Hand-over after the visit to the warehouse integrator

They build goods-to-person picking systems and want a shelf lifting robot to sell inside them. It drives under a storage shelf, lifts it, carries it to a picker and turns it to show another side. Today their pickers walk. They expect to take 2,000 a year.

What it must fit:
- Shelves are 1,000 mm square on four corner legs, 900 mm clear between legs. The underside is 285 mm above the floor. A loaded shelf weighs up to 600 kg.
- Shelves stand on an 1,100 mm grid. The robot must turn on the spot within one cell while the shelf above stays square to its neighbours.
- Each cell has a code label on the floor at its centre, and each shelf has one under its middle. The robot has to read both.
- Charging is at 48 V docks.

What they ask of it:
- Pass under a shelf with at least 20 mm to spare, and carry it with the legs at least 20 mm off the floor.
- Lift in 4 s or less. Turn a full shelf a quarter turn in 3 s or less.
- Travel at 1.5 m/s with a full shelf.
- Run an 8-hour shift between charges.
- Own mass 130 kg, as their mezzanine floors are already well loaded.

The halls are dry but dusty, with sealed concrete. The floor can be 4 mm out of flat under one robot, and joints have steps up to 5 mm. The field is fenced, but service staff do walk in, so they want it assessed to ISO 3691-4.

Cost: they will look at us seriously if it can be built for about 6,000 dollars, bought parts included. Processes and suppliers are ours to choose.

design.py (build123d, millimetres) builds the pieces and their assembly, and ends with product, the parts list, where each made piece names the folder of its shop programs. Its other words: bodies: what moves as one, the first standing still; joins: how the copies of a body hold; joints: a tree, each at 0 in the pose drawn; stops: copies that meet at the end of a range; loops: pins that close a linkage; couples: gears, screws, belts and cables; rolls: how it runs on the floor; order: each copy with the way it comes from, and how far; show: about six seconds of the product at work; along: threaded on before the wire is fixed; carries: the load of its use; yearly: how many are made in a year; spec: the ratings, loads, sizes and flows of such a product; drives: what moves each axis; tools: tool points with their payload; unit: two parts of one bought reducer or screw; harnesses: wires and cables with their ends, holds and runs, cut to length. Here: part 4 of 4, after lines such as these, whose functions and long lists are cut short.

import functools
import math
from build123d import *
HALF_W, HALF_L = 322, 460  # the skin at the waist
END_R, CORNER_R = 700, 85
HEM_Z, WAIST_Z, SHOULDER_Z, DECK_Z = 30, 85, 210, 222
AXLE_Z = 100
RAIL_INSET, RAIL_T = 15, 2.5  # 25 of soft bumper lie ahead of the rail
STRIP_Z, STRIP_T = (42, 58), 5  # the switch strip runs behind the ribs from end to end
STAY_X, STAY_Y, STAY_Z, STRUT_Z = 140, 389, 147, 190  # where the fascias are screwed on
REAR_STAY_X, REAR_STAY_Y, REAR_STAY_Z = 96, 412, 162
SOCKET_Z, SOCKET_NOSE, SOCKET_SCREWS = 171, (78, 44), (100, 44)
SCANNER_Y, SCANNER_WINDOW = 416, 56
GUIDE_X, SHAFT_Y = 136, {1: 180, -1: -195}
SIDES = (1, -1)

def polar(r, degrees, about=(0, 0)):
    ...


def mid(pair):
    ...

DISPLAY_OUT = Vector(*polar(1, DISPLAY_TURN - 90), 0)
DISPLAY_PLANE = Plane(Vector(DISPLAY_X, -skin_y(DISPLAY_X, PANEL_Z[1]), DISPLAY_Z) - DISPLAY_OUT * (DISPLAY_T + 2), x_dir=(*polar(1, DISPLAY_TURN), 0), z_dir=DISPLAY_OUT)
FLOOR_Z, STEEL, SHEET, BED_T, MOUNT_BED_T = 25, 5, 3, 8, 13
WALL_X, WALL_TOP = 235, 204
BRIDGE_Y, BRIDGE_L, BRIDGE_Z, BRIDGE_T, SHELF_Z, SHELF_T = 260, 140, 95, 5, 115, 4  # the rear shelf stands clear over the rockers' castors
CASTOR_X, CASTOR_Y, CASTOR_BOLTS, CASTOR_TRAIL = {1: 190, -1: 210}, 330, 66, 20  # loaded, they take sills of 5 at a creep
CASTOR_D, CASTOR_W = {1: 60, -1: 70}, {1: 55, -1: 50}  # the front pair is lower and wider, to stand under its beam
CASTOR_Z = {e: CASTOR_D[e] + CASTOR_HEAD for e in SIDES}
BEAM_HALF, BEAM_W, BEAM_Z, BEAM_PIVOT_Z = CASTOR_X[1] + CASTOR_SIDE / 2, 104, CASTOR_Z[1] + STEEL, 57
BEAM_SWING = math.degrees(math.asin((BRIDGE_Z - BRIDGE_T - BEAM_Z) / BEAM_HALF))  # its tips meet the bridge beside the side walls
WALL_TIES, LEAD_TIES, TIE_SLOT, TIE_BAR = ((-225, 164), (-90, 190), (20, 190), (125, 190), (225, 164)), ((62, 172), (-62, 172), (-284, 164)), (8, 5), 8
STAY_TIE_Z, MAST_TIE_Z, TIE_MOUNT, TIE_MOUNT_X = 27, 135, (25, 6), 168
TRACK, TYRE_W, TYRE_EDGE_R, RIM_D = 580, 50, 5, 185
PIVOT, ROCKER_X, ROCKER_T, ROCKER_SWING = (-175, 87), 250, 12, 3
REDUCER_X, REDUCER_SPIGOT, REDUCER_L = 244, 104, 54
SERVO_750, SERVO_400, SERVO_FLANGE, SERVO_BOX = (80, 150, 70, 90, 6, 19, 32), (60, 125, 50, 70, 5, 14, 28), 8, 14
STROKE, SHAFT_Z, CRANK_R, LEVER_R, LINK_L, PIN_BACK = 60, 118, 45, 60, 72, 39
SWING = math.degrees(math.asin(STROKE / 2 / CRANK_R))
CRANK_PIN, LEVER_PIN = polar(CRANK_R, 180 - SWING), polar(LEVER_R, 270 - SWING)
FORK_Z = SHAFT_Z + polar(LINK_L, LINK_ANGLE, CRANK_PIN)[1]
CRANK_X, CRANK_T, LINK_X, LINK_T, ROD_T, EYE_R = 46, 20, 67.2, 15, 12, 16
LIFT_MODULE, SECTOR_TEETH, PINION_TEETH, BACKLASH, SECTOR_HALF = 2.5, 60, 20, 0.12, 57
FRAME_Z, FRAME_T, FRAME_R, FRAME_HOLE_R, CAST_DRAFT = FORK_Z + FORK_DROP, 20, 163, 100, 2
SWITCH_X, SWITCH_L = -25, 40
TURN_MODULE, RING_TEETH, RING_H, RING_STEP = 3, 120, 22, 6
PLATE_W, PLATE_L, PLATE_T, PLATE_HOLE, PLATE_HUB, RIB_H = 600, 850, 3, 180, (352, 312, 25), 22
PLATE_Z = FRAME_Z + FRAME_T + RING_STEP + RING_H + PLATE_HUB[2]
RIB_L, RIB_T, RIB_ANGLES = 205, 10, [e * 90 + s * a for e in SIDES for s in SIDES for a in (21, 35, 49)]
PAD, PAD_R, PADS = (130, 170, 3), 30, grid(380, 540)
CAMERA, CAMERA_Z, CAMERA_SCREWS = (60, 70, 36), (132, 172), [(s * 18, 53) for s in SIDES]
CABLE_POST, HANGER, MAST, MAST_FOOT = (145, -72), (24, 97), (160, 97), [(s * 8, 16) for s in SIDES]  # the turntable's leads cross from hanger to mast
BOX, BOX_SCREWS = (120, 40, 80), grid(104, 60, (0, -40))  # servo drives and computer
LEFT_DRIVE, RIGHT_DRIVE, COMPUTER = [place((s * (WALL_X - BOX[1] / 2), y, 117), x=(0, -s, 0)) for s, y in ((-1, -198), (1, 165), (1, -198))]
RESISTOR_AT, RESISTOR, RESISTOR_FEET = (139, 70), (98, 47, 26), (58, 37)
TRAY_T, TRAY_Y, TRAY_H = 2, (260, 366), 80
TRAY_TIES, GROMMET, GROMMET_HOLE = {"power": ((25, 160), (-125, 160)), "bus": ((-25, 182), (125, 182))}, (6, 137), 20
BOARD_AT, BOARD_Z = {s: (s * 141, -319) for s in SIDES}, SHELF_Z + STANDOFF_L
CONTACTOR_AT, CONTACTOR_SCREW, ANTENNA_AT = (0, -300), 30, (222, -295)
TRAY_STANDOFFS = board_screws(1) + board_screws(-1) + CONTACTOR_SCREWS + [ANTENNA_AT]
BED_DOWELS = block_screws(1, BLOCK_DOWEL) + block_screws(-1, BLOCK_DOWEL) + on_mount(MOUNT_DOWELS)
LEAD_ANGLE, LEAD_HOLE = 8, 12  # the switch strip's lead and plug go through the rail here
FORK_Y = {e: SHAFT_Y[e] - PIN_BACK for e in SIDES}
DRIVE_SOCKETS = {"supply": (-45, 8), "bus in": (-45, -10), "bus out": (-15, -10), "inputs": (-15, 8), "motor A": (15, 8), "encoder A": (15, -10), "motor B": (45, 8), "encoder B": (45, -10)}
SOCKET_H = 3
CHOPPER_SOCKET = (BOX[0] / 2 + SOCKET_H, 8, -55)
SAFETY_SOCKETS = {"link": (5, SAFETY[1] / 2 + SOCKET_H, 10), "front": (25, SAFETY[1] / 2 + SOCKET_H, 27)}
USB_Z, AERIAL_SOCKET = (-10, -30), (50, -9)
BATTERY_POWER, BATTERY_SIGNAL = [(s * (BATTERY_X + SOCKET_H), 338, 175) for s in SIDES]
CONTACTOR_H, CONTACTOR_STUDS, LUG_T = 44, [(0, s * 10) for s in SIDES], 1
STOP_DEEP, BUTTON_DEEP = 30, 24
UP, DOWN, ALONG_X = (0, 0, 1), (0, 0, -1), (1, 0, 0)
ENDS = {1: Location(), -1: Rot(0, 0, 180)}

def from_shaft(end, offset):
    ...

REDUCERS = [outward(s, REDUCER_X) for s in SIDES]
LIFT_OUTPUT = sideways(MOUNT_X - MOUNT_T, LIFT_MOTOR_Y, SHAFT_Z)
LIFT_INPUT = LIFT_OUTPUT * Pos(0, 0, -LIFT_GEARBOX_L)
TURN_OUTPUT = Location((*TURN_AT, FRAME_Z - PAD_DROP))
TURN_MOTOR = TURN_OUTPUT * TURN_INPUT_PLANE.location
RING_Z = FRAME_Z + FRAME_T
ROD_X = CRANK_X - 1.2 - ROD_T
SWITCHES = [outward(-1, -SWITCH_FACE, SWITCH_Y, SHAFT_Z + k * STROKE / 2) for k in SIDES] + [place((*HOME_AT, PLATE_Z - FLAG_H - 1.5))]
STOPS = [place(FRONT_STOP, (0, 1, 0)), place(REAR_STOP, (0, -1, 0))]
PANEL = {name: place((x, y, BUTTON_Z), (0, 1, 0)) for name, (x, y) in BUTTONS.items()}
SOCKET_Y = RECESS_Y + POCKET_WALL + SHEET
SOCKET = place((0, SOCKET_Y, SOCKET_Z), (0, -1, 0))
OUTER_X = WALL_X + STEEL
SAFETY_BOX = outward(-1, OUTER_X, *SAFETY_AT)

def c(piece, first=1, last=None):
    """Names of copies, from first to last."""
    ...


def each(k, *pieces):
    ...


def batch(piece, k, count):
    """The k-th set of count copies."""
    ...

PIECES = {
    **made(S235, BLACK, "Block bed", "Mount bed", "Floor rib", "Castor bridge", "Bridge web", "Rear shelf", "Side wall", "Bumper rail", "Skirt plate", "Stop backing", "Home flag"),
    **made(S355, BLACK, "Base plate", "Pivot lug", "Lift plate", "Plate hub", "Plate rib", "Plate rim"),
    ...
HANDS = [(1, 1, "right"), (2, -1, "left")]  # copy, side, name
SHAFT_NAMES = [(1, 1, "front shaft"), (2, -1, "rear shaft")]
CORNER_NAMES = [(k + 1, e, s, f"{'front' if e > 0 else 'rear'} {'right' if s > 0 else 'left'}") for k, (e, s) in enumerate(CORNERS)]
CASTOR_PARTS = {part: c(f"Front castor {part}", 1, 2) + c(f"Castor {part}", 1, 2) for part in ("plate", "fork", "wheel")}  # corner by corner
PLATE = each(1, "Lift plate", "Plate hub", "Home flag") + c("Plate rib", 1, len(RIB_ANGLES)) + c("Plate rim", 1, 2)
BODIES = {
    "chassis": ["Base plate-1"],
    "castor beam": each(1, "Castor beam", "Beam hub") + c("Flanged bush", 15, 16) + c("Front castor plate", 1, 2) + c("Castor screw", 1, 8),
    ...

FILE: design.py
JOINS = [
    *[[n, "Base plate-1", "weld"] for n in c("Block bed", 1, 4) + each(1, "Mount bed", "Castor bridge", "Bridge web", "Rear shelf") + c("Skirt plate", 1, 4)],  # MIG
    *[[n, "Base plate-1", "weld"] for k in (1, 2) for n in each(k, "Floor rib", "Side wall", "Bumper rail", "Pivot lug")],
    *[[n, bridge, "weld"] for n in c("Side wall", 1, 2) + c("Floor rib", 1, 2) for bridge in each(1, "Castor bridge", "Rear shelf")],
    ["Bridge web-1", "Castor bridge-1", "weld"], ["Beam hub-1", "Castor beam-1", "weld"],
    ["Stop backing-1", "Rear shelf-1", "weld"], ["Stop backing-1", "Side wall-2", "weld"], ["Plate rim-1", "Plate rim-2", "weld"], *[[n, "Motor mount-1", "weld"] for n in c("Mount gusset", 1, 2)],
    *[[n, "Lift plate-1", "weld"] for n in PLATE[1:]], *[[n, "Plate hub-1", "weld"] for n in c("Plate rib", 1, len(RIB_ANGLES))],
    *[[n, "Gear guard-1", "weld"] for n in c("Guard foot", 1, 3) + c("Guard lid")],  # TIG
    *[[n, "Lift plate-1", "glue"] for n in c("Plate pad", 1, 4) + c("Plate window")],  # these, the bumpers and their strips sit on acrylic foam tape and can be peeled off
    *[[f"{a}-{k}", f"{b}-{k}", how] for k in (1, 2) for a, b, how in (
        ("Rocker hub", "Rocker", "weld"), ("Rocker stop pin", "Rocker", "press"), ("Tyre", "Wheel hub", "overmould"), ("Tie mount", "Wheel motor", "glue"),
        ("Wheel reflector", "Hub cap", "glue"), ("Reducer input", "Wheel rotor", "clamp"), ("Switch strip", "Bumper rail", "glue"), ("Bumper", "Bumper rail", "glue"))],
    *[join for k in (1, 2) for join in ([f"Door magnet-{k}", "Rear fascia-1", "glue"], [f"Door magnet-{k + 2}", "Service door-1", "glue"], [f"Door magnet-{k}", f"Door magnet-{k + 2}", "magnet"])],
    *[[bush, host, "press"] for k, host in enumerate(c("Link", 1, 4) + c("Tie rod") + c("Rocker hub", 1, 2) + c("Beam hub"), 1) for bush in batch("Flanged bush", k, 2)],
    *[[f"Bearing inner ring-{k}", f"Lift shaft-{(k + 1) // 2}", "press"] for k in range(1, 5)], *[[*each(k, "Bearing outer ring", "Bearing block"), "press"] for k in range(1, 5)],
    *[[n, "Lift frame-1", "press"] for n in c("Guide bush", 1, 4)], *[[n, bed, "press"] for k, bed in enumerate(c("Block bed", 1, 4) + c("Mount bed"), 1) for n in batch("Bed dowel", k, 2)],
    *[[n, "Board tray-1", "press"] for n in c("Standoff", 1, len(TRAY_STANDOFFS))],
    *[[f"Pin circlip-{k}", pin, "snap"] for k, pin in enumerate(c("Fork pin", 1, 4) + c("Crank pin", 1, 4) + c("Rod pin", 1, 2), 1)],
    *[[f"Crank circlip-{k}", f"Lift shaft-{(k + 1) // 2}", "snap"] for k in range(1, 5)], *[[n, "Lift shaft-2", "snap"] for n in c("Sector circlip", 1, 2)],
    ["Lift gearbox input-1", "Servo rotor-1", "clamp"], ["Turn gearbox input-1", "Servo rotor-2", "clamp"],
    ["Right lens-1", "Front fascia-1", "glue"], ["Left lens-1", "Front fascia-1", "glue"],
]


def hinge(name, parent, where, axis=ALONG_X, moves=None, **more):
    return {"name": name, "type": "hinge", "on": parent, "moves": moves or name, "at": list(where), "axis": list(axis), **more}


LINK_MID = LINK_X + LINK_T / 2
JOINTS = [
    *[j for _, s, hand in HANDS for j in (
        hinge(f"{hand} rocker", "chassis", (s * (ROCKER_X + ROCKER_T / 2), *PIVOT), range=[-ROCKER_SWING, ROCKER_SWING]),  # 9 each way at the wheel
        hinge(f"{hand} wheel", f"{hand} rocker", (s * TRACK / 2, 0, AXLE_Z)),
        hinge(f"{hand} rotor", f"{hand} rocker", (s * REDUCER_X, 0, AXLE_Z)))],
    {"name": "lift", "type": "slide", "on": "chassis", "moves": "lift frame", "at": [0, 0, FRAME_Z], "axis": UP, "range": [-STROKE, 0]},
    hinge("turntable", "lift frame", (0, 0, RING_Z + RING_H / 2), UP, "plate"),
    *[hinge(name, "chassis", (0, SHAFT_Y[e], SHAFT_Z)) for _, e, name in SHAFT_NAMES],
    *[hinge(f"{corner} link", corner.split()[0] + " shaft", (s * LINK_MID, *from_shaft(e, CRANK_PIN))) for _, e, s, corner in CORNER_NAMES],
    hinge("tie rod", "rear shaft", (ROD_X + ROD_T / 2, *from_shaft(-1, LEVER_PIN))),
    hinge("lift pinion", "chassis", LIFT_OUTPUT.position), hinge("lift rotor", "chassis", LIFT_INPUT.position),
    hinge("turn pinion", "lift frame", TURN_OUTPUT.position, UP), hinge("turn rotor", "lift frame", TURN_MOTOR.position),
    hinge("castor beam", "chassis", (0, CASTOR_Y, BEAM_PIVOT_Z), (0, 1, 0), range=[-BEAM_SWING, BEAM_SWING]),
    *[j for _, e, s, corner in CORNER_NAMES for j in (
        hinge(f"{corner} swivel", "castor beam" if e > 0 else f"{corner.split()[1]} rocker", (s * CASTOR_X[e], e * CASTOR_Y, CASTOR_Z[e] - 8), UP, f"{corner} fork"),
        hinge(f"{corner} castor", f"{corner} fork", (s * CASTOR_X[e], e * CASTOR_Y - CASTOR_TRAIL, CASTOR_D[e] / 2)))],
]


def put(names, *path):
    """A step of assembly; the path leads from the copies' place outward."""
    return {"put": names, **({"path": [list(move) for move in path]} if path else {})}


def group(name, *steps):
    return {"group": name, "steps": list(steps)}


def dx(d):
    return (d, 0, 0)


def dy(d):
    return (0, d, 0)


def dz(d):
    return (0, 0, d)


def castor(k):
    return [put([names[k - 1] for names in CASTOR_PARTS.values()], dz(-100)), put(batch("Castor screw", k, 4), dz(-100))]


def drive_module(k, s, hand):
    return [
        group(f"{hand} rocker", put(c("Rocker", k)), put(c("Rocker hub", k), dx(s * 40)), put(c("Flanged bush", 9 + 2 * k), dx(-s * 20)),
              put(c("Flanged bush", 10 + 2 * k), dx(s * 20)), put(each(k, "Wheel reducer", "Reducer input", "Reducer output"), dx(s * 50)), put(batch("Reducer screw", k, 6), dx(-s * 40))),
        put([f"@{hand} rocker"], dz(200)), put(c("Rocker pin", k), dx(s * 90)), put(c("Pin keeper", k), dz(120)), put(batch("Keeper screw", k, 2), dx(s * 60)), put(c("Rocker stop pin", k), dx(s * 90)),
        put(c("Castor bracket", k), dx(s * 160)), put(batch("Castor bracket screw", k, 3), dx(s * 70)), *castor(2 + k),
        put(each(k, "Wheel motor", "Wheel rotor"), dx(-s * 50), dz(160)), put(batch("Wheel motor screw", k, 4), dx(-s * 175), dz(160)), put(each(k, "Clamp screw", "Tie mount"), dz(160)),
    ]


def wheel(k, s, hand):
    return [
        group(f"{hand} wheel", put(c("Wheel hub", k)), put(c("Tyre", k), dx(s * 60))),
        put([f"@{hand} wheel"], dx(s * 70)), put(batch("Wheel bolt", k, 6), dx(s * 40)),
        put(c("Hub cap", k), dx(s * 30)), put(batch("Hub cap screw", k, 5), dx(s * 30)), put(c("Wheel reflector", k), dx(s * 20)),
        put(c("Cover bracket", k) + c("Cover bracket", k + 2), dx(s * 90)), put(batch("Cover bracket screw", k, 4), dx(s * 90)),
    ]


def lift_shaft(k, e, name):
    steps = [put(c("Lift shaft", k))]
    key_ways = [(0, *polar(s * 30, -SWING)) for s in SIDES]
    if e < 0:
        steps += [put(c("Sector circlip", 1), dx(-130)), *[put([key], way) for key, way in zip(c("Sector key", 1, 2), key_ways)], put(c("Lift sector"), dx(110)), put(c("Sector circlip", 2), dx(90))]
    for n, s, arm, keys in ((2 * k - 1, 1, "Bell crank", batch("Crank key", k, 3)[:2]), (2 * k, -1, "Crank", c("Crank key", 3 * k))):
        steps += [put([key], way) for key, way in zip(keys, key_ways)]
        steps += [put(c(arm, k), dx(s * 70)), put(c("Crank circlip", n), dx(s * 50)), put([f"@link {n}"], dx(s * 50)), put(c("Crank pin", n), dx(s * 70)),
                  put(c("Pin circlip", 4 + n), dx(-s * 8), dz(120)), put([f"@block {n}"], dx(s * 30))]
    if e < 0:
        steps += [put(["@tie rod"], dz(-80)), put(c("Rod pin", 2), dx(-42), dy(-60)), put(c("Pin circlip", 10), dx(8), dz(-60))]
    aside = [g for n, s in ((2 * k - 1, 1), (2 * k, -1)) for g in (
        group(f"link {n}", put(c("Link", n)), put(batch("Flanged bush", n, 2), dx(-s * 20))),
        group(f"block {n}", put(c("Bearing block", n)), put(each(n, "Bearing inner ring", "Bearing outer ring"), dx(-s * 25))))]
    return aside + [group(name, *steps), put([f"@{name}"], dz(220)), put(batch("Block screw", k, 4), dz(220))]


BEHIND_DISPLAY = tuple(DISPLAY_OUT * -100)
ORDER = [
    group("bridge", put(c("Castor bridge")), put(c("Bridge web"), dy(20))),
    put(c("Base plate")), put(c("Block bed", 1, 4) + c("Mount bed"), dz(30)), put(c("Bumper rail", 1, 2), dz(70)), put(["@bridge"], dz(80)), put(c("Rear shelf"), dz(80)),
    put(c("Floor rib", 1, 2), dz(100)), put(c("Pivot lug", 1, 2), dz(180)), put(c("Side wall", 1, 2), dz(100)), put(c("Skirt plate", 1, 4) + c("Stop backing"), dz(180)),
    put(c("Bed dowel", 1, len(BED_DOWELS)), dz(200)),
    group("castor beam", put(c("Castor beam")), put(c("Beam hub"), dy(130)), put(c("Flanged bush", 15), dy(20)), put(c("Flanged bush", 16), dy(-20))),
    put(["@castor beam"], dz(-100)), put(c("Beam pin"), dy(-150), dz(200)), put(c("Pin keeper", 3), dz(160)), put(batch("Keeper screw", 3, 2), dy(-60), dz(160)), *castor(1), *castor(2),
    *[step for hand in HANDS for step in drive_module(*hand)],
    put(c("Servo drive", 1, 2) + each(1, "Navigation computer", "Brake resistor", "Safety controller"), dz(180)), put(c("Case screw", 1, 8), dx(100)), put(c("Case screw", 9, 12) + c("Controller screw", 1, 2), dx(-100)),
    put(c("Resistor screw", 1, 4), dz(200)),
    *[step for hand in HANDS for step in wheel(*hand)],
    put(c("Camera shroud"), dz(200)), put(c("Shroud screw", 1, 2), dz(200)),
    put(c("Switch bracket"), dz(200)), put(c("Switch bracket screw", 1, 2), dz(200)),
    put(c("Proximity switch", 1, 2), dx(60), dz(160)), put(c("Switch nut", 1, 2), dx(40), dz(160)), put(c("Switch nut", 3, 4), dx(-30), dz(160)),
    group("tie rod", put(c("Tie rod")), put(c("Flanged bush", 9, 10), dx(20))),
    *[step for shaft in reversed(SHAFT_NAMES) for step in lift_shaft(*shaft)],
    put(c("Rod pin", 1), dx(-42), dz(200)), put(c("Pin circlip", 9), dx(22), dz(200)),
    group("lift drive", put(c("Motor mount")), put(c("Mount gusset", 1, 2), dx(-70)), put(each(1, "Lift gearbox", "Lift gearbox input", "Lift gearbox output"), dx(-100)), put(c("Lift gearbox screw", 1, 4), dx(60)),
          put(each(1, "Servo motor", "Servo rotor"), dx(-40)), put(c("Servo screw", 1, 4), dx(-150)), put(c("Clamp screw", 3), dz(60))),
    put(["@lift drive"], dz(220)), put(c("Mount screw", 1, 4), dz(220)), put(c("Lift pinion"), dx(45), dz(160)), put(c("End washer", 5), dx(10), dz(160)), put(c("End screw", 5), dx(20), dz(160)),
    put(c("Pinion hood"), dx(44), dy(25), dz(160)), put(c("Hood screw", 1, 2), dx(50), dz(160)),
    group("cameras", put(c("Camera bracket")), *[put(each(k, "Camera", "Camera glass"), dy(-20)) for k in (1, 2)], put(c("Camera screw", 1, 4), dy(40))),
    put(["@cameras"], dz(220)), put(each(1, "Cable post", "Cable mast"), dz(220)), put(c("Camera bracket screw", 1, 6), dz(220)),
    put(c("Guide post", 1, 4), dz(220)), put(c("Post screw", 1, 4), dz(-60)),
    group("guard", put(c("Gear guard")), put(c("Guard foot", 1, 3), dz(-10)), put(c("Guard lid"), dz(10))),
    group("lift frame", put(c("Lift frame")), put(c("Guide bush", 1, 4), dz(-40)), put(c("Proximity switch", 3), dz(-60)), put(c("Switch nut", 5), dz(40)),
          put(each(1, "Turn gearbox", "Turn gearbox input", "Turn gearbox output"), dz(-110)),
          put(c("Turn gearbox screw", 1, 4), dz(60)), put(each(2, "Servo motor", "Servo rotor"), dx(35), dz(-100)), put(c("Servo screw", 5, 8), dx(350)), put(c("Clamp screw", 4), dz(-60)),
          put(c("Turn pinion"), dz(30)),
          put(c("End washer", 6), dz(20)), put(c("End screw", 6), dz(25)), put(["@guard"], dz(40)),
          put(c("Guard screw", 1, 3), dz(50)), put(c("Cable post", 2), dz(-110)), put(c("Hanger screw", 1, 2), dz(-110))),
    put(["@lift frame"], dz(130)),
    *[step for k, e, s, _ in CORNER_NAMES for step in (put(c("Fork pin", k), dx(s * 260)), put(c("Pin circlip", k), dx(-s * 8), dy(e * 300)))],
    put(c("End washer", 1, 4), dz(90)), put(c("End screw", 1, 4), dz(100)),
    put(each(1, "Slewing ring inner", "Slewing ring gear"), dz(50)), put(c("Ring screw", 1, 8), dz(60)),
    group("tray", put(c("Board tray")), put(c("Standoff", 1, len(TRAY_STANDOFFS)), dz(-20)), put(c("Grommet"), dy(20))), put(["@tray"], dz(200)),
    put(c("Tray washer", 1, 4), dz(200)), put(c("Tray screw", 1, 4), dz(200)),
    put(each(1, "Power board", "Control board", "Antenna"), dz(200)), put(c("Board screw", 1, 12), dz(200)),
    group("scanner", put(c("Scanner plate")), put(c("Laser scanner"), dz(20)), put(c("Scanner screw", 1, 4), dz(-20))), put(["@scanner"], dz(200)),
    put(c("Front stay", 1, 2) + c("Rear stay", 1, 2) + c("Socket bracket"), dz(200)), put(c("Bracket screw", 1, 8) + c("Stay screw", 1, 4), dz(200)),
    *[put(c(piece, k), dy(e * 150)) for k, e, _ in SHAFT_NAMES for piece in ("Switch strip", "Bumper")],
    put(each(1, "Front cover", "Rear cover"), dz(210)),
    group("front fascia", put(c("Front fascia")), put(each(1, "Right lens", "Left lens"), dy(80)), put(c("Light board", 1, 2), dy(-50)), put(c("Light screw", 1, 4), dy(-50)),
          put(each(1, "Stop button body", "Stop button head"), dy(80)), put(each(1, "Reset button", "Main switch", "Start button", "Sounder"), dy(70)),
          put(c("Stop button nut") + c("Panel nut", 1, 4), dy(-120))),
    put(["@front fascia"], dy(140)), put(c("Front fascia screw", 1, 2), dy(-25), dz(160)),
    group("rear fascia", put(c("Rear fascia")), put(c("Door magnet", 1, 2), dy(-80)), put(each(1, "Display", "Display glass"), dy(-60)),
          put(c("Display screw", 1, 4), BEHIND_DISPLAY), put(each(2, "Stop button body", "Stop button head"), dy(-110)), put(c("Stop button nut", 2), dy(60))),
    put(["@rear fascia"], dy(-140)), put(c("Rear fascia screw", 1, 2), dy(20), dz(160)),
    put(c("Charging socket") + c("Charging contact", 1, 2) + c("Pilot contact", 1, 2), dy(20), dz(160)), put(c("Socket screw", 1, 4), dy(-140)),
    put(c("Contactor"), dz(200)), put(c("Board screw", 13, 14), dz(200)), put(c("Terminal nut", 1, 2), dz(200)),
    put(c("Battery"), dz(200)), put(c("Battery screw", 1, 4), dz(200)),
    put(each(1, "Front deck", "Rear deck"), dz(100)), put(c("Deck screw", 1, 8), dz(90)),
    *[step for k, s, _ in HANDS for step in (put(c("Side skirt", k), dx(s * 40)), put(batch("Skirt washer", k, 4), dx(s * 40)), put(batch("Skirt screw", k, 4), dx(s * 40)))],
    group("door", put(c("Service door")), put(c("Door magnet", 3, 4), dy(60))), put(["@door"], dy(-90)),
    group("plate", put(c("Lift plate")), put(each(1, "Plate hub", "Home flag"), dz(-40)), put(c("Plate rib", 1, len(RIB_ANGLES)), dz(-40)), put(c("Plate rim", 1), dz(-40)), put(c("Plate rim", 2), dz(-40)),
          put(c("Plate pad", 1, 4), dz(10)), put(c("Plate window"), dz(-40))),
    put(["@plate"], dz(40)), put(c("Plate screw", 1, 12), dz(60)),
]

# ---------------------------------------------------------------- wiring
POWER, CHARGE, PILOT = ["GND", "BAT"], ["GND", "CHARGE"], ["PILOT", "GND"]
LEFT_POWER, RIGHT_POWER = ["GND", "48V_LEFT"], ["GND", "48V_RIGHT"]
LOGIC, COIL = ["+24V", "GND", "VSENSE", "VCHARGE", "CHARGE_ON", "RELEASE"], ["COIL_P", "COIL_N", "TEST_A", "MIRROR"]
LOGIC_IN = ["24V_IN"] + LOGIC[1:]
LEFT_BUS, RIGHT_BUS = [[feed, "GND", "CAN1_H", "CAN1_L", "STO_A", "STO_B", "BRAKES", "RELEASE"] for feed in ("24V_LEFT", "24V_RIGHT")]
DEVICE_BUS, COMPUTER_BUS, SAFETY_BUS = [[feed, "GND", "CAN2_H", "CAN2_L"] for feed in ("+24V", "24V_PC", "24V_SAFE")]
LAMP = ["+24V", "GREEN", "RED"]
FRONT_LOOM = {"start": ["START", "GND"], "sounder": ["+24V", "HORN"], "right": LAMP, "left": LAMP, "scanner": DEVICE_BUS}
FRONT_GUARDS, REAR_GUARDS = [{"stop": ["TEST_A", f"{e}_A", "TEST_B", f"{e}_B"], "edge": [f"{e}_EDGE1", f"{e}_EDGE2"]} for e in ("FRONT", "REAR")]
REAR_LOOM = {**REAR_GUARDS, "display": DEVICE_BUS}
SAFETY_LINK = SAFETY_BUS + REAR_GUARDS["stop"] + REAR_GUARDS["edge"] + ["MIRROR", "RELEASE", "STO_A", "STO_B", "COIL_P", "BRAKES"]
LIFT_ENDS = {"J7": ["+24V", "GND", "LIFT_UP"], "J9": ["+24V", "GND", "LIFT_DOWN"]}
PHASES, FEEDBACK = {"U": "red", "V": "white", "W": "black"}, {"+5V": "red", "0V": "black", "DATA+": "blue", "DATA-": "violet", "BRAKE+": "brown", "BRAKE-": "grey"}
COLOURS = {"GND": "black", "+24V": "red", "BAT": "red", "DRIVE": "red", "CHARGE": "red", "CAN1_H": "yellow", "CAN1_L": "green", "CAN2_H": "yellow", "CAN2_L": "green",
           "GREEN": "green", "RED": "brown", "RESET": "blue", "START": "white", "HORN": "grey", "COIL_N": "blue", "STO_B": "violet", **dict.fromkeys(("48V_LEFT", "48V_RIGHT", "24V_LEFT", "24V_RIGHT", "24V_PC", "24V_SAFE", "+24V>24V_IN"), "red")}
X, Y, LEFT = (1, 0, 0), (0, 1, 0), (-1, 0, 0)
HEAVY, PACK_WIRE = "AWG12 silicone", "AWG8 silicone"  # 38 A behind 30 A fuses, 68 A behind the pack's 50 A fuse


def board_end(board, reference, **more):
    return {"board": f"{board} board-1", "ref": reference, **more}


def end(copy, by, point, out, row, where=Location(), **more):
    """A socket, terminal or lead of a bought unit, in the unit's own coordinates."""
    frame = Plane(where)
    out, row = [[round(v, 4) for v in frame.from_local_coords(way) - frame.origin] for way in (out, row)]
    return {"on": copy, "by": by, "at": [round(v, 2) for v in frame.from_local_coords(point)], "out": out, "row": row, **more}


def drive_end(k, socket, by):
    return end(f"Servo drive-{k}", by, (*DRIVE_SOCKETS[socket], SOCKET_H), UP, X, (RIGHT_DRIVE, LEFT_DRIVE)[k - 1], keyed=f"marked {socket}; cut to length")


def wall_tie(k, slots, d, outside=False, shift=0):
    """A bundle of size d, tied to one face of a side wall."""
    return {"tie": f"Side wall-{k}", "at": [SIDES[k - 1] * (OUTER_X + d / 2 if outside else WALL_X - d / 2), slots[0] + shift, slots[1]], "along": Y}


def tray_tie(level, k, d):
    return {"tie": "Board tray-1", "at": [TRAY_TIES[level][k][0], -TRAY_Y[0] - TRAY_T - d / 2, TRAY_TIES[level][k][1]], "along": X}


def stay_tie(copy, x, y, z=BRIDGE_Z + STAY_TIE_Z):
    return {"tie": copy, "at": [x, y, z], "along": X}


def wires(nets, a, b, size, amps, first=1):
    return [[net, f"{a}.{first + k}", f"{b}.{k + 1}", f"{size} {COLOURS.get(net, 'orange')}", amps] for k, net in enumerate(nets)]


def loom(plug_name, branches):
    firsts = [1 + sum(map(len, list(branches.values())[:k])) for k in range(len(branches))]
    return [w for (name, nets), first in zip(branches.items(), firsts) for w in wires(nets, plug_name, name, "AWG24", 0.15, first)]


def cable(kind, d, a, b, nets, amps):
    return {"kind": kind, "d": d, "from": a, "to": b, "cores": [[net, str(k), str(k), {**COLOURS, **FEEDBACK}.get(net, "orange"), amps] for k, net in enumerate(nets, 1)]}


def motor_leads(name, motor, where, starts, out, drive, axis, amps, after, runs, holds=()):
    """A servo motor's two leads: phases, and serial encoder with brake."""
    return {"name": name, "after": after,
            "ends": {"phases": end(motor, "lead", starts[0], out, X, where, pitch=3), "feedback": end(motor, "lead", starts[1], out, X, where, pitch=1),
                     "motor": drive_end(drive, f"motor {axis}", "MR60"), "encoder": drive_end(drive, f"encoder {axis}", "Micro-Fit 2x3")},
            "holds": dict(holds), "runs": runs,
            "wires": [[net, f"phases.{k}", f"motor.{k}", f"AWG{14 if amps > 10 else 16} silicone {colour}", amps] for k, (net, colour) in enumerate(PHASES.items(), 1)],
            "cables": [cable("6x0.14 screened robot cable", 5, "feedback", "encoder", FEEDBACK, 0.45)]}


def wheel_leads(k, side, hand, runs):
    """They are tied to the motor and to the side wall; only the stretch between the ties moves with the rocker."""
    holds = {"moving": stay_tie(f"Tie mount-{k}", side * TIE_MOUNT_X, 0, AXLE_Z + SERVO_750[0] / 2 + TIE_MOUNT[1] + 5), "fixed": wall_tie(k, LEAD_TIES[k - 1], 10)}
    return motor_leads(f"{hand.title()} wheel", f"Wheel motor-{k}", REDUCERS[k - 1], WHEEL_LEADS, UP, k, "A", 18, "Mount screw-1", runs, holds)


def switch_end(k):
    return end(f"Proximity switch-{k}", "lead", (0, 0, -SWITCH_L), DOWN, X, SWITCHES[k - 1], pitch=1)


def lift_ties(off):
    """Ties on the hanger under the lift frame and on the mast; only the stretch between them flexes."""
    return {"moving": stay_tie("Cable post-2", HANGER[0], HANGER[1] + off, FRAME_Z - STAY_TIE_Z), "fixed": stay_tie("Cable mast-1", MAST[0], MAST[1] + off, HEM_Z + MAST_TIE_Z)}


def switch_lead(name, k, far, nets, way, after="Board screw-1", holds=()):
    return {"name": name, "after": after, "ends": {"switch": switch_end(k), "plug": far}, "holds": dict(holds),
            "runs": [["switch", *way, "plug"]], "cables": [cable("3x0.14 robot cable", 3.2, "switch", "plug", nets, 0.02)]}


def stop_end(k):
    return end(f"Stop button body-{k}", "ferrule", (0, 0, -STOP_DEEP), DOWN, X, STOPS[k - 1], pitch=4.5)


def panel_end(copy, name):
    return end(copy, "spade 2.8", (0, 0, -BUTTON_DEEP), DOWN, X, PANEL[name], pitch=6)


EDGE_PLUGS = {"Front": (-90, 410, 108), "Rear": (-135, -407, 123)}


def edge_plug(name, out, mate):
    return {"by": "JST SM 2", "at": EDGE_PLUGS[name], "out": out, "row": Y, "mates": f"{name} {mate}"}

def edge_lead(name, k, nets, out, way):
    """A switch strip's own lead: its plug passes the hole in the rail, and meets the loom behind the fascia."""
    turn = 90 + SIDES[k - 1] * LEAD_ANGLE
    strip = end(f"Switch strip-{k}", "lead", (*polar(END_R - RAIL_INSET, turn, (0, HALF_L - END_R)), mid(STRIP_Z)), (*polar(-1, turn), 0), UP, ENDS[SIDES[k - 1]], pitch=1.5)
    return {"name": f"{name} edge", "after": f"Switch strip-{k}", "ends": {"strip": strip, "plug": edge_plug(name, out, "loom.edge")},
            "runs": [{"via": ["strip", *way, "plug"], "cover": "sleeve"}], "wires": wires(nets, "strip", "plug", "AWG24", 0.01)}


WHEEL_LEADS = [(u, SERVO_750[0] / 2 + SERVO_BOX - 5, 36 - SERVO_750[1]) for u in (-5, 5)]
LIFT_LEADS = [(0, SERVO_400[0] / 2 + SERVO_BOX, w - SERVO_400[1]) for w in (17, 29)]
TURN_LEADS = [(u, -25, -SERVO_400[1]) for u in (-2, 7)]

# Rails: 48 V (54.8 full) from the 25 Ah LiFePO4 pack, behind its own 50 A fuse; the main switch wakes its BMS and isolator. Both wheels at their rating take 36 A.
#   Behind the contactor each drive has a 30 A fuse, and limits its draw to 35 A for 3 s, which gives the wheels' peak torque up to 1.6 m/s.
#   Above 57 V the chopper of Servo drive-1 puts braking energy (1.6 kJ at most) into the brake resistor; the 75 V converter has a suppressor too.
#   24 V, 4 A from that converter, fused again on the control board: 2.5 A to the safety controller, brakes and contactor, 0.5 A to each drive's logic, 1.5 A to the computer,
#   1 A to sensors and lamps; 3.3 V, 0.5 A on the control board; 5 V for the cameras from the computer. The units at the ends of each CAN bus terminate it.
# Charging: the contacts are dead behind relay K1 and a 25 A fuse. Its coil's return runs through the pilot contacts, which the dock bridges, and the control board
#   switches its plus side on only when it reads the charger's voltage on the contacts; until then the pilots are dead too.
# Right wheel and turntable (motors, encoders, brakes, home switch): Servo drive-1, by "Right wheel", "Turntable" and "Home switch"; its supply and bus come by "Main loom".
# Left wheel and lift (motors, encoders, brakes): Servo drive-2, by "Left wheel" and "Lift"; its supply and bus come by "Left supply" and "Left bus".
# Lift end switches: control board J7, J9. Scanner data, battery data, start button, sounder and lamps: J2, by "Front loom". Display: J3, by "Rear loom".
# Stop circuit: the safety controller reads both stop buttons on two pulsed channels, both bumper strips by their end resistors, and the scanner's two OSSD outputs.
#   On a stop the drives brake for 1 s at most; then it cuts both STO lines, the contactor and the brakes' 24 V, and the spring brakes hold wheels, lift and turntable.
#   It stays off until the reset button is pressed and let go with the contactor's mirror contact closed. Backward and on the spot, where only the bumper guards, the skin moves at 0.2 m/s.
# Recovery: the switch behind the service door, on a 0.25 A fuse of its own, opens only the wheel brakes, with STO and contactor off; a rescue pack plugs in beside it in place of a flat one.
HARNESSES = [
    wheel_leads(*HANDS[0], [["phases", 40, "moving"], ["feedback", 39, "moving"], ["moving", 120, [212, 16, 158], "fixed"], ["fixed", 120, [227, 125, 172], "motor"], ["fixed", 135, [216, 128, 176], "encoder"]]),
    wheel_leads(*HANDS[1], [["phases", 40, "moving"], ["feedback", 39, "moving"], ["moving", 118, [-212, -16, 158], "fixed"], ["fixed", 150, [-231, -155, 172], "motor"],
                            ["fixed", 180, [-230, -125, 184], [-216, -172, 180], "encoder"]]),
    motor_leads("Lift", "Servo motor-1", LIFT_INPUT, LIFT_LEADS, Y, 2, "B", 10, "Mount screw-1", [["phases", 115, [-216, -124, 188], "motor"], ["feedback", 180, [-203, -124, 192], "encoder"]]),
    motor_leads("Turntable", "Servo motor-2", TURN_MOTOR, TURN_LEADS, DOWN, 1, "B", 10, "End screw-1",
                [["phases", 45, "moving"], ["feedback", 44, "moving"], ["moving", 160, [92, 80, 183], "fixed"], ["fixed", 95, [208, 98, 163], "motor"], ["fixed", 85, [195, 96, 163], "encoder"]], lift_ties(-4.5)),
    switch_lead("Home switch", 3, {**drive_end(1, "inputs", "JST XA 3"), "fitted_in_place": True}, ["+24V", "GND", "HOME"],
                [82, [-22, 103, 214], "moving", 160, [92, 106, 183], "fixed", 150, [192, 125, 176], [210, 172, 160]], "End screw-1", lift_ties(SHEET + 1.6)),
    switch_lead("Upper switch", 1, board_end("Control", "J7", keyed="white housing"), LIFT_ENDS["J7"], [200, [20, -236, 148], [8, -252, 140], [6, -263, 140], [-20, -274, 142], [-85, -281, 160]]),
    switch_lead("Lower switch", 2, board_end("Control", "J9", keyed="red housing"), LIFT_ENDS["J9"], [195, [20, -236, 108], [8, -250, 132], [6, -263, 134], [-20, -274, 134], [-70, -284, 150]]),
    {"name": "Brake resistor", "after": "Resistor screw-1",
     "ends": {"resistor": end("Brake resistor-1", "lead", (RESISTOR[0] / 2, 0, RESISTOR[2] / 2), X, Y, Pos(*RESISTOR_AT, HEM_Z), pitch=6), "drive": end("Servo drive-1", "XT30", CHOPPER_SOCKET, X, UP, RIGHT_DRIVE)},
     "runs": [["resistor", 55, "drive"]], "wires": wires(["CHOPPER+", "CHOPPER-"], "resistor", "drive", "AWG16 silicone", 2)},
    {"name": "Cameras", "after": "Camera bracket screw-1",
     "ends": {**{f"camera{k}": end(f"Camera-{k}", "USB-C", (CAMERA[0] / 2 + 1, 0, CAMERA_Z[k - 1]), X, Y, keyed="labelled") for k in (1, 2)},
              **{f"port{k}": end("Navigation computer-1", "USB-C", (-BOX[0] / 2 - 1, 0, USB_Z[2 - k]), LEFT, Y, COMPUTER, keyed="either port will do") for k in (1, 2)}},
     "holds": {"tie": stay_tie("Cable post-1", CABLE_POST[0], CABLE_POST[1] + 4.2, HEM_Z + STAY_TIE_Z)},
     "runs": [["camera1", 165, [72, -25, 122], [84, -55, 85], "tie"], ["camera2", 200, [74, -30, 160], [86, -66, 95], "tie"], ["tie", 115, [197, -72, 66], "port1"], ["tie", 125, [194, -66, 80], "port2"]],
     "cables": [{"kind": "USB cable", "d": 4, "from": f"camera{k}", "to": f"port{k}", "amps": 0.5} for k in (1, 2)]},
    {"name": "Antenna", "after": "Board screw-1",
     "ends": {"whip": end("Antenna-1", "lead", (ANTENNA_AT[0], ANTENNA_AT[1] + 7, BOARD_Z + 10), Y, X), "computer": end("Navigation computer-1", "SMA", (*AERIAL_SOCKET, SOCKET_H), UP, X, COMPUTER)},
     "runs": [["whip", 60, [212, -265, 150], "computer"]], "cables": [{"kind": "coax", "d": 1.8, "from": "whip", "to": "computer"}]},
    *[{"name": name, "after": "Board screw-13",
       "ends": {"pad": board_end("Power", pad, out=UP), "stud": end("Contactor-1", "ring M5", (*stud, CONTACTOR_H), X, UP, Pos(*CONTACTOR_AT, BOARD_Z))},
       "runs": [["pad", 100, "stud"]], "wires": wires([net], "pad", "stud", PACK_WIRE, 36)}
      for name, pad, net, stud in zip(("Contactor out", "Contactor in"), ("J8", "J7"), ("DRIVE", "BAT"), CONTACTOR_STUDS)],
    {"name": "Contactor coil", "after": "Board screw-13",
     "ends": {"board": board_end("Control", "J6", keyed="cut to length"), "coil": end("Contactor-1", "lead", (-21, 0, 30), LEFT, Y, Pos(*CONTACTOR_AT, BOARD_Z), pitch=2)},
     "runs": [{"via": ["board", 80, "coil"], "cover": "twisted"}], "wires": wires(COIL, "board", "coil", "AWG22", 0.13)},
    {"name": "Logic supply", "after": "Bracket screw-1", "ends": {"power": board_end("Power", "J6", keyed="cut to length"), "control": board_end("Control", "J1", keyed="cut to length")},
     "holds": {"tape": {"by": "tape", "on": "Board tray-1", "at": [0, SOCKET_Y + 12, SHELF_Z + TRAY_T + 3.5], "along": X}},
     "runs": [{"via": ["power", 105, [70, -330, 155], "tape", 105, [-62, -338, 155], "control"], "cover": "sleeve"}],
     "wires": [[*w[:4], 3.2 if k < 2 else 0.1] for k, w in enumerate(wires(["+24V>24V_IN"] + LOGIC[1:], "power", "control", "AWG20", 0))]},
    {"name": "Left bus", "after": "Board screw-1", "ends": {"board": board_end("Control", "J4", keyed="cut to length"), "drive": drive_end(2, "bus in", "Micro-Fit 2x4")},
     "runs": [{"via": ["board", 70, "drive"], "cover": "twisted"}], "wires": wires(LEFT_BUS, "board", "drive", "AWG22", 0.8)},
    {"name": "Left supply", "after": "Board screw-1", "ends": {"board": board_end("Power", "J5", keyed="either outlet will do"), "drive": drive_end(2, "supply", "XT60")},
     "holds": {"t1": tray_tie("power", 0, 10), "t2": tray_tie("power", 1, 10)},
     "runs": [{"via": ["board", 155, [125, -295, 172], [90, -270, 162], "t1", 152, "t2", 135, [-200, -262, 172], "drive"], "cover": "orange braid"}], "wires": wires(LEFT_POWER, "board", "drive", HEAVY, 28)},
    {"name": "Battery lead", "after": "Board screw-1", "ends": {"inlet": board_end("Power", "J1"), "battery": end("Battery-1", "XT90", BATTERY_POWER, X, UP, after="Battery screw-1")},
     "holds": {f"w{k}": wall_tie(1, slots, 13, True, 2) for k, slots in enumerate(LEAD_TIES[2:] + WALL_TIES)},
     "runs": [{"via": ["inlet", 200, [196, -402, 160], [222, -370, 180], [246, -320, 168], "w0", 59.5, "w1", 145, [249, -180, 166], "w2", 111, "w3", 106, "w4", 110, [248, 185, 168], "w5", 135, [256, 310, 168], "battery"], "cover": "orange braid"}],
     "wires": wires(POWER, "inlet", "battery", PACK_WIRE, 38)},
    {"name": "Main loom", "after": "Board screw-1",
     "ends": {"outlet": board_end("Power", "J4", keyed="either outlet will do"), "bus": board_end("Control", "J8", keyed="cut to length"), "link": board_end("Control", "J5", keyed="cut to length"),
              "supply": drive_end(1, "supply", "XT60"), "drive": drive_end(1, "bus in", "Micro-Fit 2x4"), "computer": end("Navigation computer-1", "Micro-Fit 2x2", (45, 8, SOCKET_H), UP, X, COMPUTER)},
     "holds": {"t1": tray_tie("bus", 0, 10), "t2": tray_tie("bus", 1, 10), **{f"w{k}": wall_tie(1, slots, 12, shift=-2) for k, slots in enumerate(WALL_TIES[:4], 1)}},
     "runs": [["bus", 130, "t1"], ["link", 170, [-120, -280, 190], "t1"], ["t1", 152, "t2"], ["t2", 140, "computer"], ["t2", 150, [205, -270, 180], "w1"], ["outlet", 145, [180, -300, 178], "w1"],
              {"via": ["w1", 145, "w2", 111, "w3", 106, "w4"], "cover": "orange braid"}, ["w4", 120, "supply"], ["w4", 125, "drive"]],
     "wires": wires(RIGHT_POWER, "outlet", "supply", HEAVY, 28),
     "cables": [cable("8x0.25 screened cable", 6, "bus", "drive", RIGHT_BUS, 0.8), cable("4x0.14 screened cable", 4.4, "link", "computer", COMPUTER_BUS, 0.85)]},
    *[{"name": name, "after": "Socket screw-1",
       "ends": {"board": board_end("Power", reference, keyed="cut to length"), "socket": end("Charging socket-1", "lead", (SOCKET_NOSE[0] / 2, v, -17), X, Y, SOCKET, pitch=pitch)},
       "runs": [["board", length, "socket"]], "wires": wires(nets, "board", "socket", size, amps)}
      for name, reference, nets, v, pitch, length, size, amps in (("Charging", "J2", CHARGE, 9, 5, 95, HEAVY, 17), ("Pilot", "J3", PILOT, -2, 2, 75, "AWG22", 0.06))],
    edge_lead("Front", 1, FRONT_GUARDS["edge"], X, [100, [-85, 418, 58], [-62, 412, 85]]),
    edge_lead("Rear", 2, REAR_GUARDS["edge"], LEFT, [145, [-105, -418, 58], [-168, -410, 100]]),
    {"name": "Front loom", "after": "Front fascia screw-1",
     "ends": {"board": board_end("Control", "J2"), "safety": board_end("Control", "J10"), "stop": stop_end(1), "edge": edge_plug("Front", LEFT, "edge.plug"),
              **{name: end("Safety controller-1", f"Micro-Fit 2x{pins}", SAFETY_SOCKETS[name], Y, X, SAFETY_BOX) for name, pins in (("link", 8), ("front", 5))},
              "reset": panel_end("Reset button-1", "reset"), "start": panel_end("Start button-1", "start"),
              "main": panel_end("Main switch-1", "main"), "sounder": panel_end("Sounder-1", "sounder"), "right": board_end("Light", "J1"), "left": {"board": "Light board-2", "ref": "J1"},
              "scanner": end("Laser scanner-1", "JST PH 8", (-25, SCANNER_Y - 18, 112), LEFT, UP), "battery": end("Battery-1", "Micro-Fit 2x2", BATTERY_SIGNAL, LEFT, Y, after="Battery screw-1")},
     "holds": {**{f"w{k}": wall_tie(2, slots, 11, True) for k, slots in enumerate(WALL_TIES, 1)}, "root": {"at": [-222, -325, 170], "along": X}, "fork": {"at": [-248, 315, 148], "along": Y},
               "t1": stay_tie("Front stay-2", -STAY_X, STAY_Y - STEEL - 4.5), "t2": stay_tie("Front stay-1", STAY_X, STAY_Y - STEEL - 3), "middle": {"at": [-60, 378, 126], "along": X}},
     "runs": [["board", 50, "root"], ["safety", 50, "root"],
              {"via": ["root", 125, [-252, -300, 168], "w1", 145, [-248, -180, 166], "w2", 111, "w3", 106, "w4", 110, [-246, 185, 168], "w5", 95, "fork", 145, [-228, 362, 132], "t1", 93, "middle", 214, "t2"], "cover": "braid"},
              ["w4", 105, [-256, 165, 170], "link"], ["w5", 100, [-264, 180, 155], "front"],
              ["fork", 60, "battery"], ["fork", 65, "left"], ["t1", 135, [-176, 392, 116], [-150, 408, 108], "edge"], ["t1", 105, [-140, 376, 160], "sounder"], ["t1", 100, "start"],
              ["middle", 45, "scanner"], ["middle", 105, "main"], ["t2", 130, [160, 378, 160], "reset"], ["t2", 85, "stop"], ["t2", 135, [225, 358, 145], "right"]],
     "wires": loom("board", FRONT_LOOM) + loom("front", {**FRONT_GUARDS, "reset": ["TEST_C", "RESET"]})
     + [[*w[:4], 1.8 if w[0] in ("24V_SAFE", "GND", "BRAKES") else 0.15] for w in wires(SAFETY_LINK, "safety", "link", "AWG24", 0)]
     + [[f"OSSD{k}", f"front.{8 + k}", f"scanner.{6 + k}", "AWG24 grey", 0.02] for k in (1, 2)]
     + [[net, f"scanner.{5 + k}", f"battery.{1 + k}", f"AWG24 {COLOURS[net]}", 0.05] for k, net in enumerate(DEVICE_BUS[2:])]
     + wires(["WAKE", "WAKE_RETURN"], "battery", "main", "AWG24", 0.1, 3)},
    {"name": "Rear loom", "after": "Rear fascia screw-1",
     "ends": {"board": board_end("Control", "J3"), "stop": stop_end(2), "edge": edge_plug("Rear", X, "edge.plug"), "display": end("Display-1", "JST PH 4", (0, 6, -5), DOWN, X, DISPLAY_PLANE.location)},
     "holds": {"tie": stay_tie("Rear stay-2", -REAR_STAY_X, SHEET + 2.5 - REAR_STAY_Y, SHELF_Z + STAY_TIE_Z)},
     "runs": [{"via": ["board", 115, [-205, -345, 188], "stop"], "cover": "braid"}, {"via": ["board", 120, [-160, -380, 160], [-130, -402, 144], "tie"], "cover": "braid"}, ["tie", 110, [-85, -395, 170], "display"],
              ["tie", 80, [-78, -400, 132], [-100, -400, 126], "edge"]],
     "wires": loom("board", REAR_LOOM)},
]

PAYLOAD_KG = 600
product = {
    "name": "Goods-to-person shelf lifting robot",
    "yearly": 2000,
    "pieces": PIECES,
    "bodies": BODIES,
    "joins": JOINS,
    "joints": JOINTS,
    "stops": [{"joint": "lift", "at": 0, "between": ["Lift frame-1", "End washer-1"]}, {"joint": "lift", "at": -STROKE, "between": ["Lift frame-1", "Guide post-1"]},
              *[{"joint": f"{hand} rocker", "at": way * ROCKER_SWING, "between": each(k, "Rocker stop pin", "Side wall")} for k, _, hand in HANDS for way in SIDES],
              *[{"joint": "castor beam", "at": way * BEAM_SWING, "between": each(1, "Castor beam", "Castor bridge")} for way in SIDES]],
    "loops": [*[{"between": [f"{corner} link", "lift frame"], "at": [s * LINK_MID, FORK_Y[e], FORK_Z], "axis": ALONG_X} for _, e, s, corner in CORNER_NAMES],
              {"between": ["tie rod", "front shaft"], "at": [ROD_X + ROD_T / 2, *from_shaft(1, LEVER_PIN)], "axis": ALONG_X}],
    "couples": [*[{"follows": f"{hand} rotor", "drive": f"{hand} wheel", "ratio": 15, "between": each(k, "Reducer input", "Reducer output"), "unit": True} for k, _, hand in HANDS],
                {"follows": "lift pinion", "drive": "rear shaft", "ratio": -SECTOR_TEETH / PINION_TEETH, "between": each(1, "Lift pinion", "Lift sector")},
                {"follows": "lift rotor", "drive": "lift pinion", "ratio": 160, "between": each(1, "Lift gearbox input", "Lift gearbox output"), "unit": True},
                {"follows": "turn pinion", "drive": "turntable", "ratio": -RING_TEETH / PINION_TEETH, "between": each(1, "Turn pinion", "Slewing ring gear")},
                {"follows": "turn rotor", "drive": "turn pinion", "ratio": 50, "between": each(1, "Turn gearbox input", "Turn gearbox output"), "unit": True}],
    "rolls": {"along": [0, 1, 0], "wheels": [[f"{hand} wheel", f"Tyre-{k}"] for k, _, hand in HANDS] + [[f"{corner} castor", CASTOR_PARTS["wheel"][k - 1]] for k, _, _, corner in CORNER_NAMES]},
    "drives": [*[{"joint": f"{hand} wheel", "by": each(k, "Wheel motor", "Wheel rotor"), "rated": 34, "peak": 85, "speed": 1200, "brake": True} for k, _, hand in HANDS],  # 2.4 Nm x 15; 2.1 m/s
               {"joint": "lift", "by": each(1, "Servo motor", "Servo rotor"), "rated": 7400, "peak": 11000, "speed": 22, "brake": True},  # current limits of 120 and 180 Nm at the gearbox, x 3 x 0.93 on 45 mm cranks
               {"joint": "turntable", "by": each(2, "Servo motor", "Servo rotor"), "rated": 230, "peak": 360, "speed": 60, "brake": True}],  # current limits of 40 and 62 Nm at the gearbox, x 6
    "tools": [{"on": "Lift plate-1", "at": [0, 0, PLATE_Z + PLATE_T + PAD[2]], "payload_kg": PAYLOAD_KG}],
    "carries": [{"on": c("Plate pad", 1, 4), "newtons": round(PAYLOAD_KG * 9.81)}],
    "harnesses": HARNESSES,
    "order": ORDER,
    "show": [{"move": {"lift": -STROKE}, "seconds": 1}, {"move": {"roll": 600}, "seconds": 1.5}, {"move": {"lift": 0}, "light": True, "seconds": 1.5},
             {"move": {"turntable": 180}, "seconds": 2.5}, {"move": {"roll": 0}, "seconds": 1.5}],
    "spec": {"size": [650, 940, 315], "grams": 130000, "volts": 48, "watts": 140, "run_hours": 8},
}
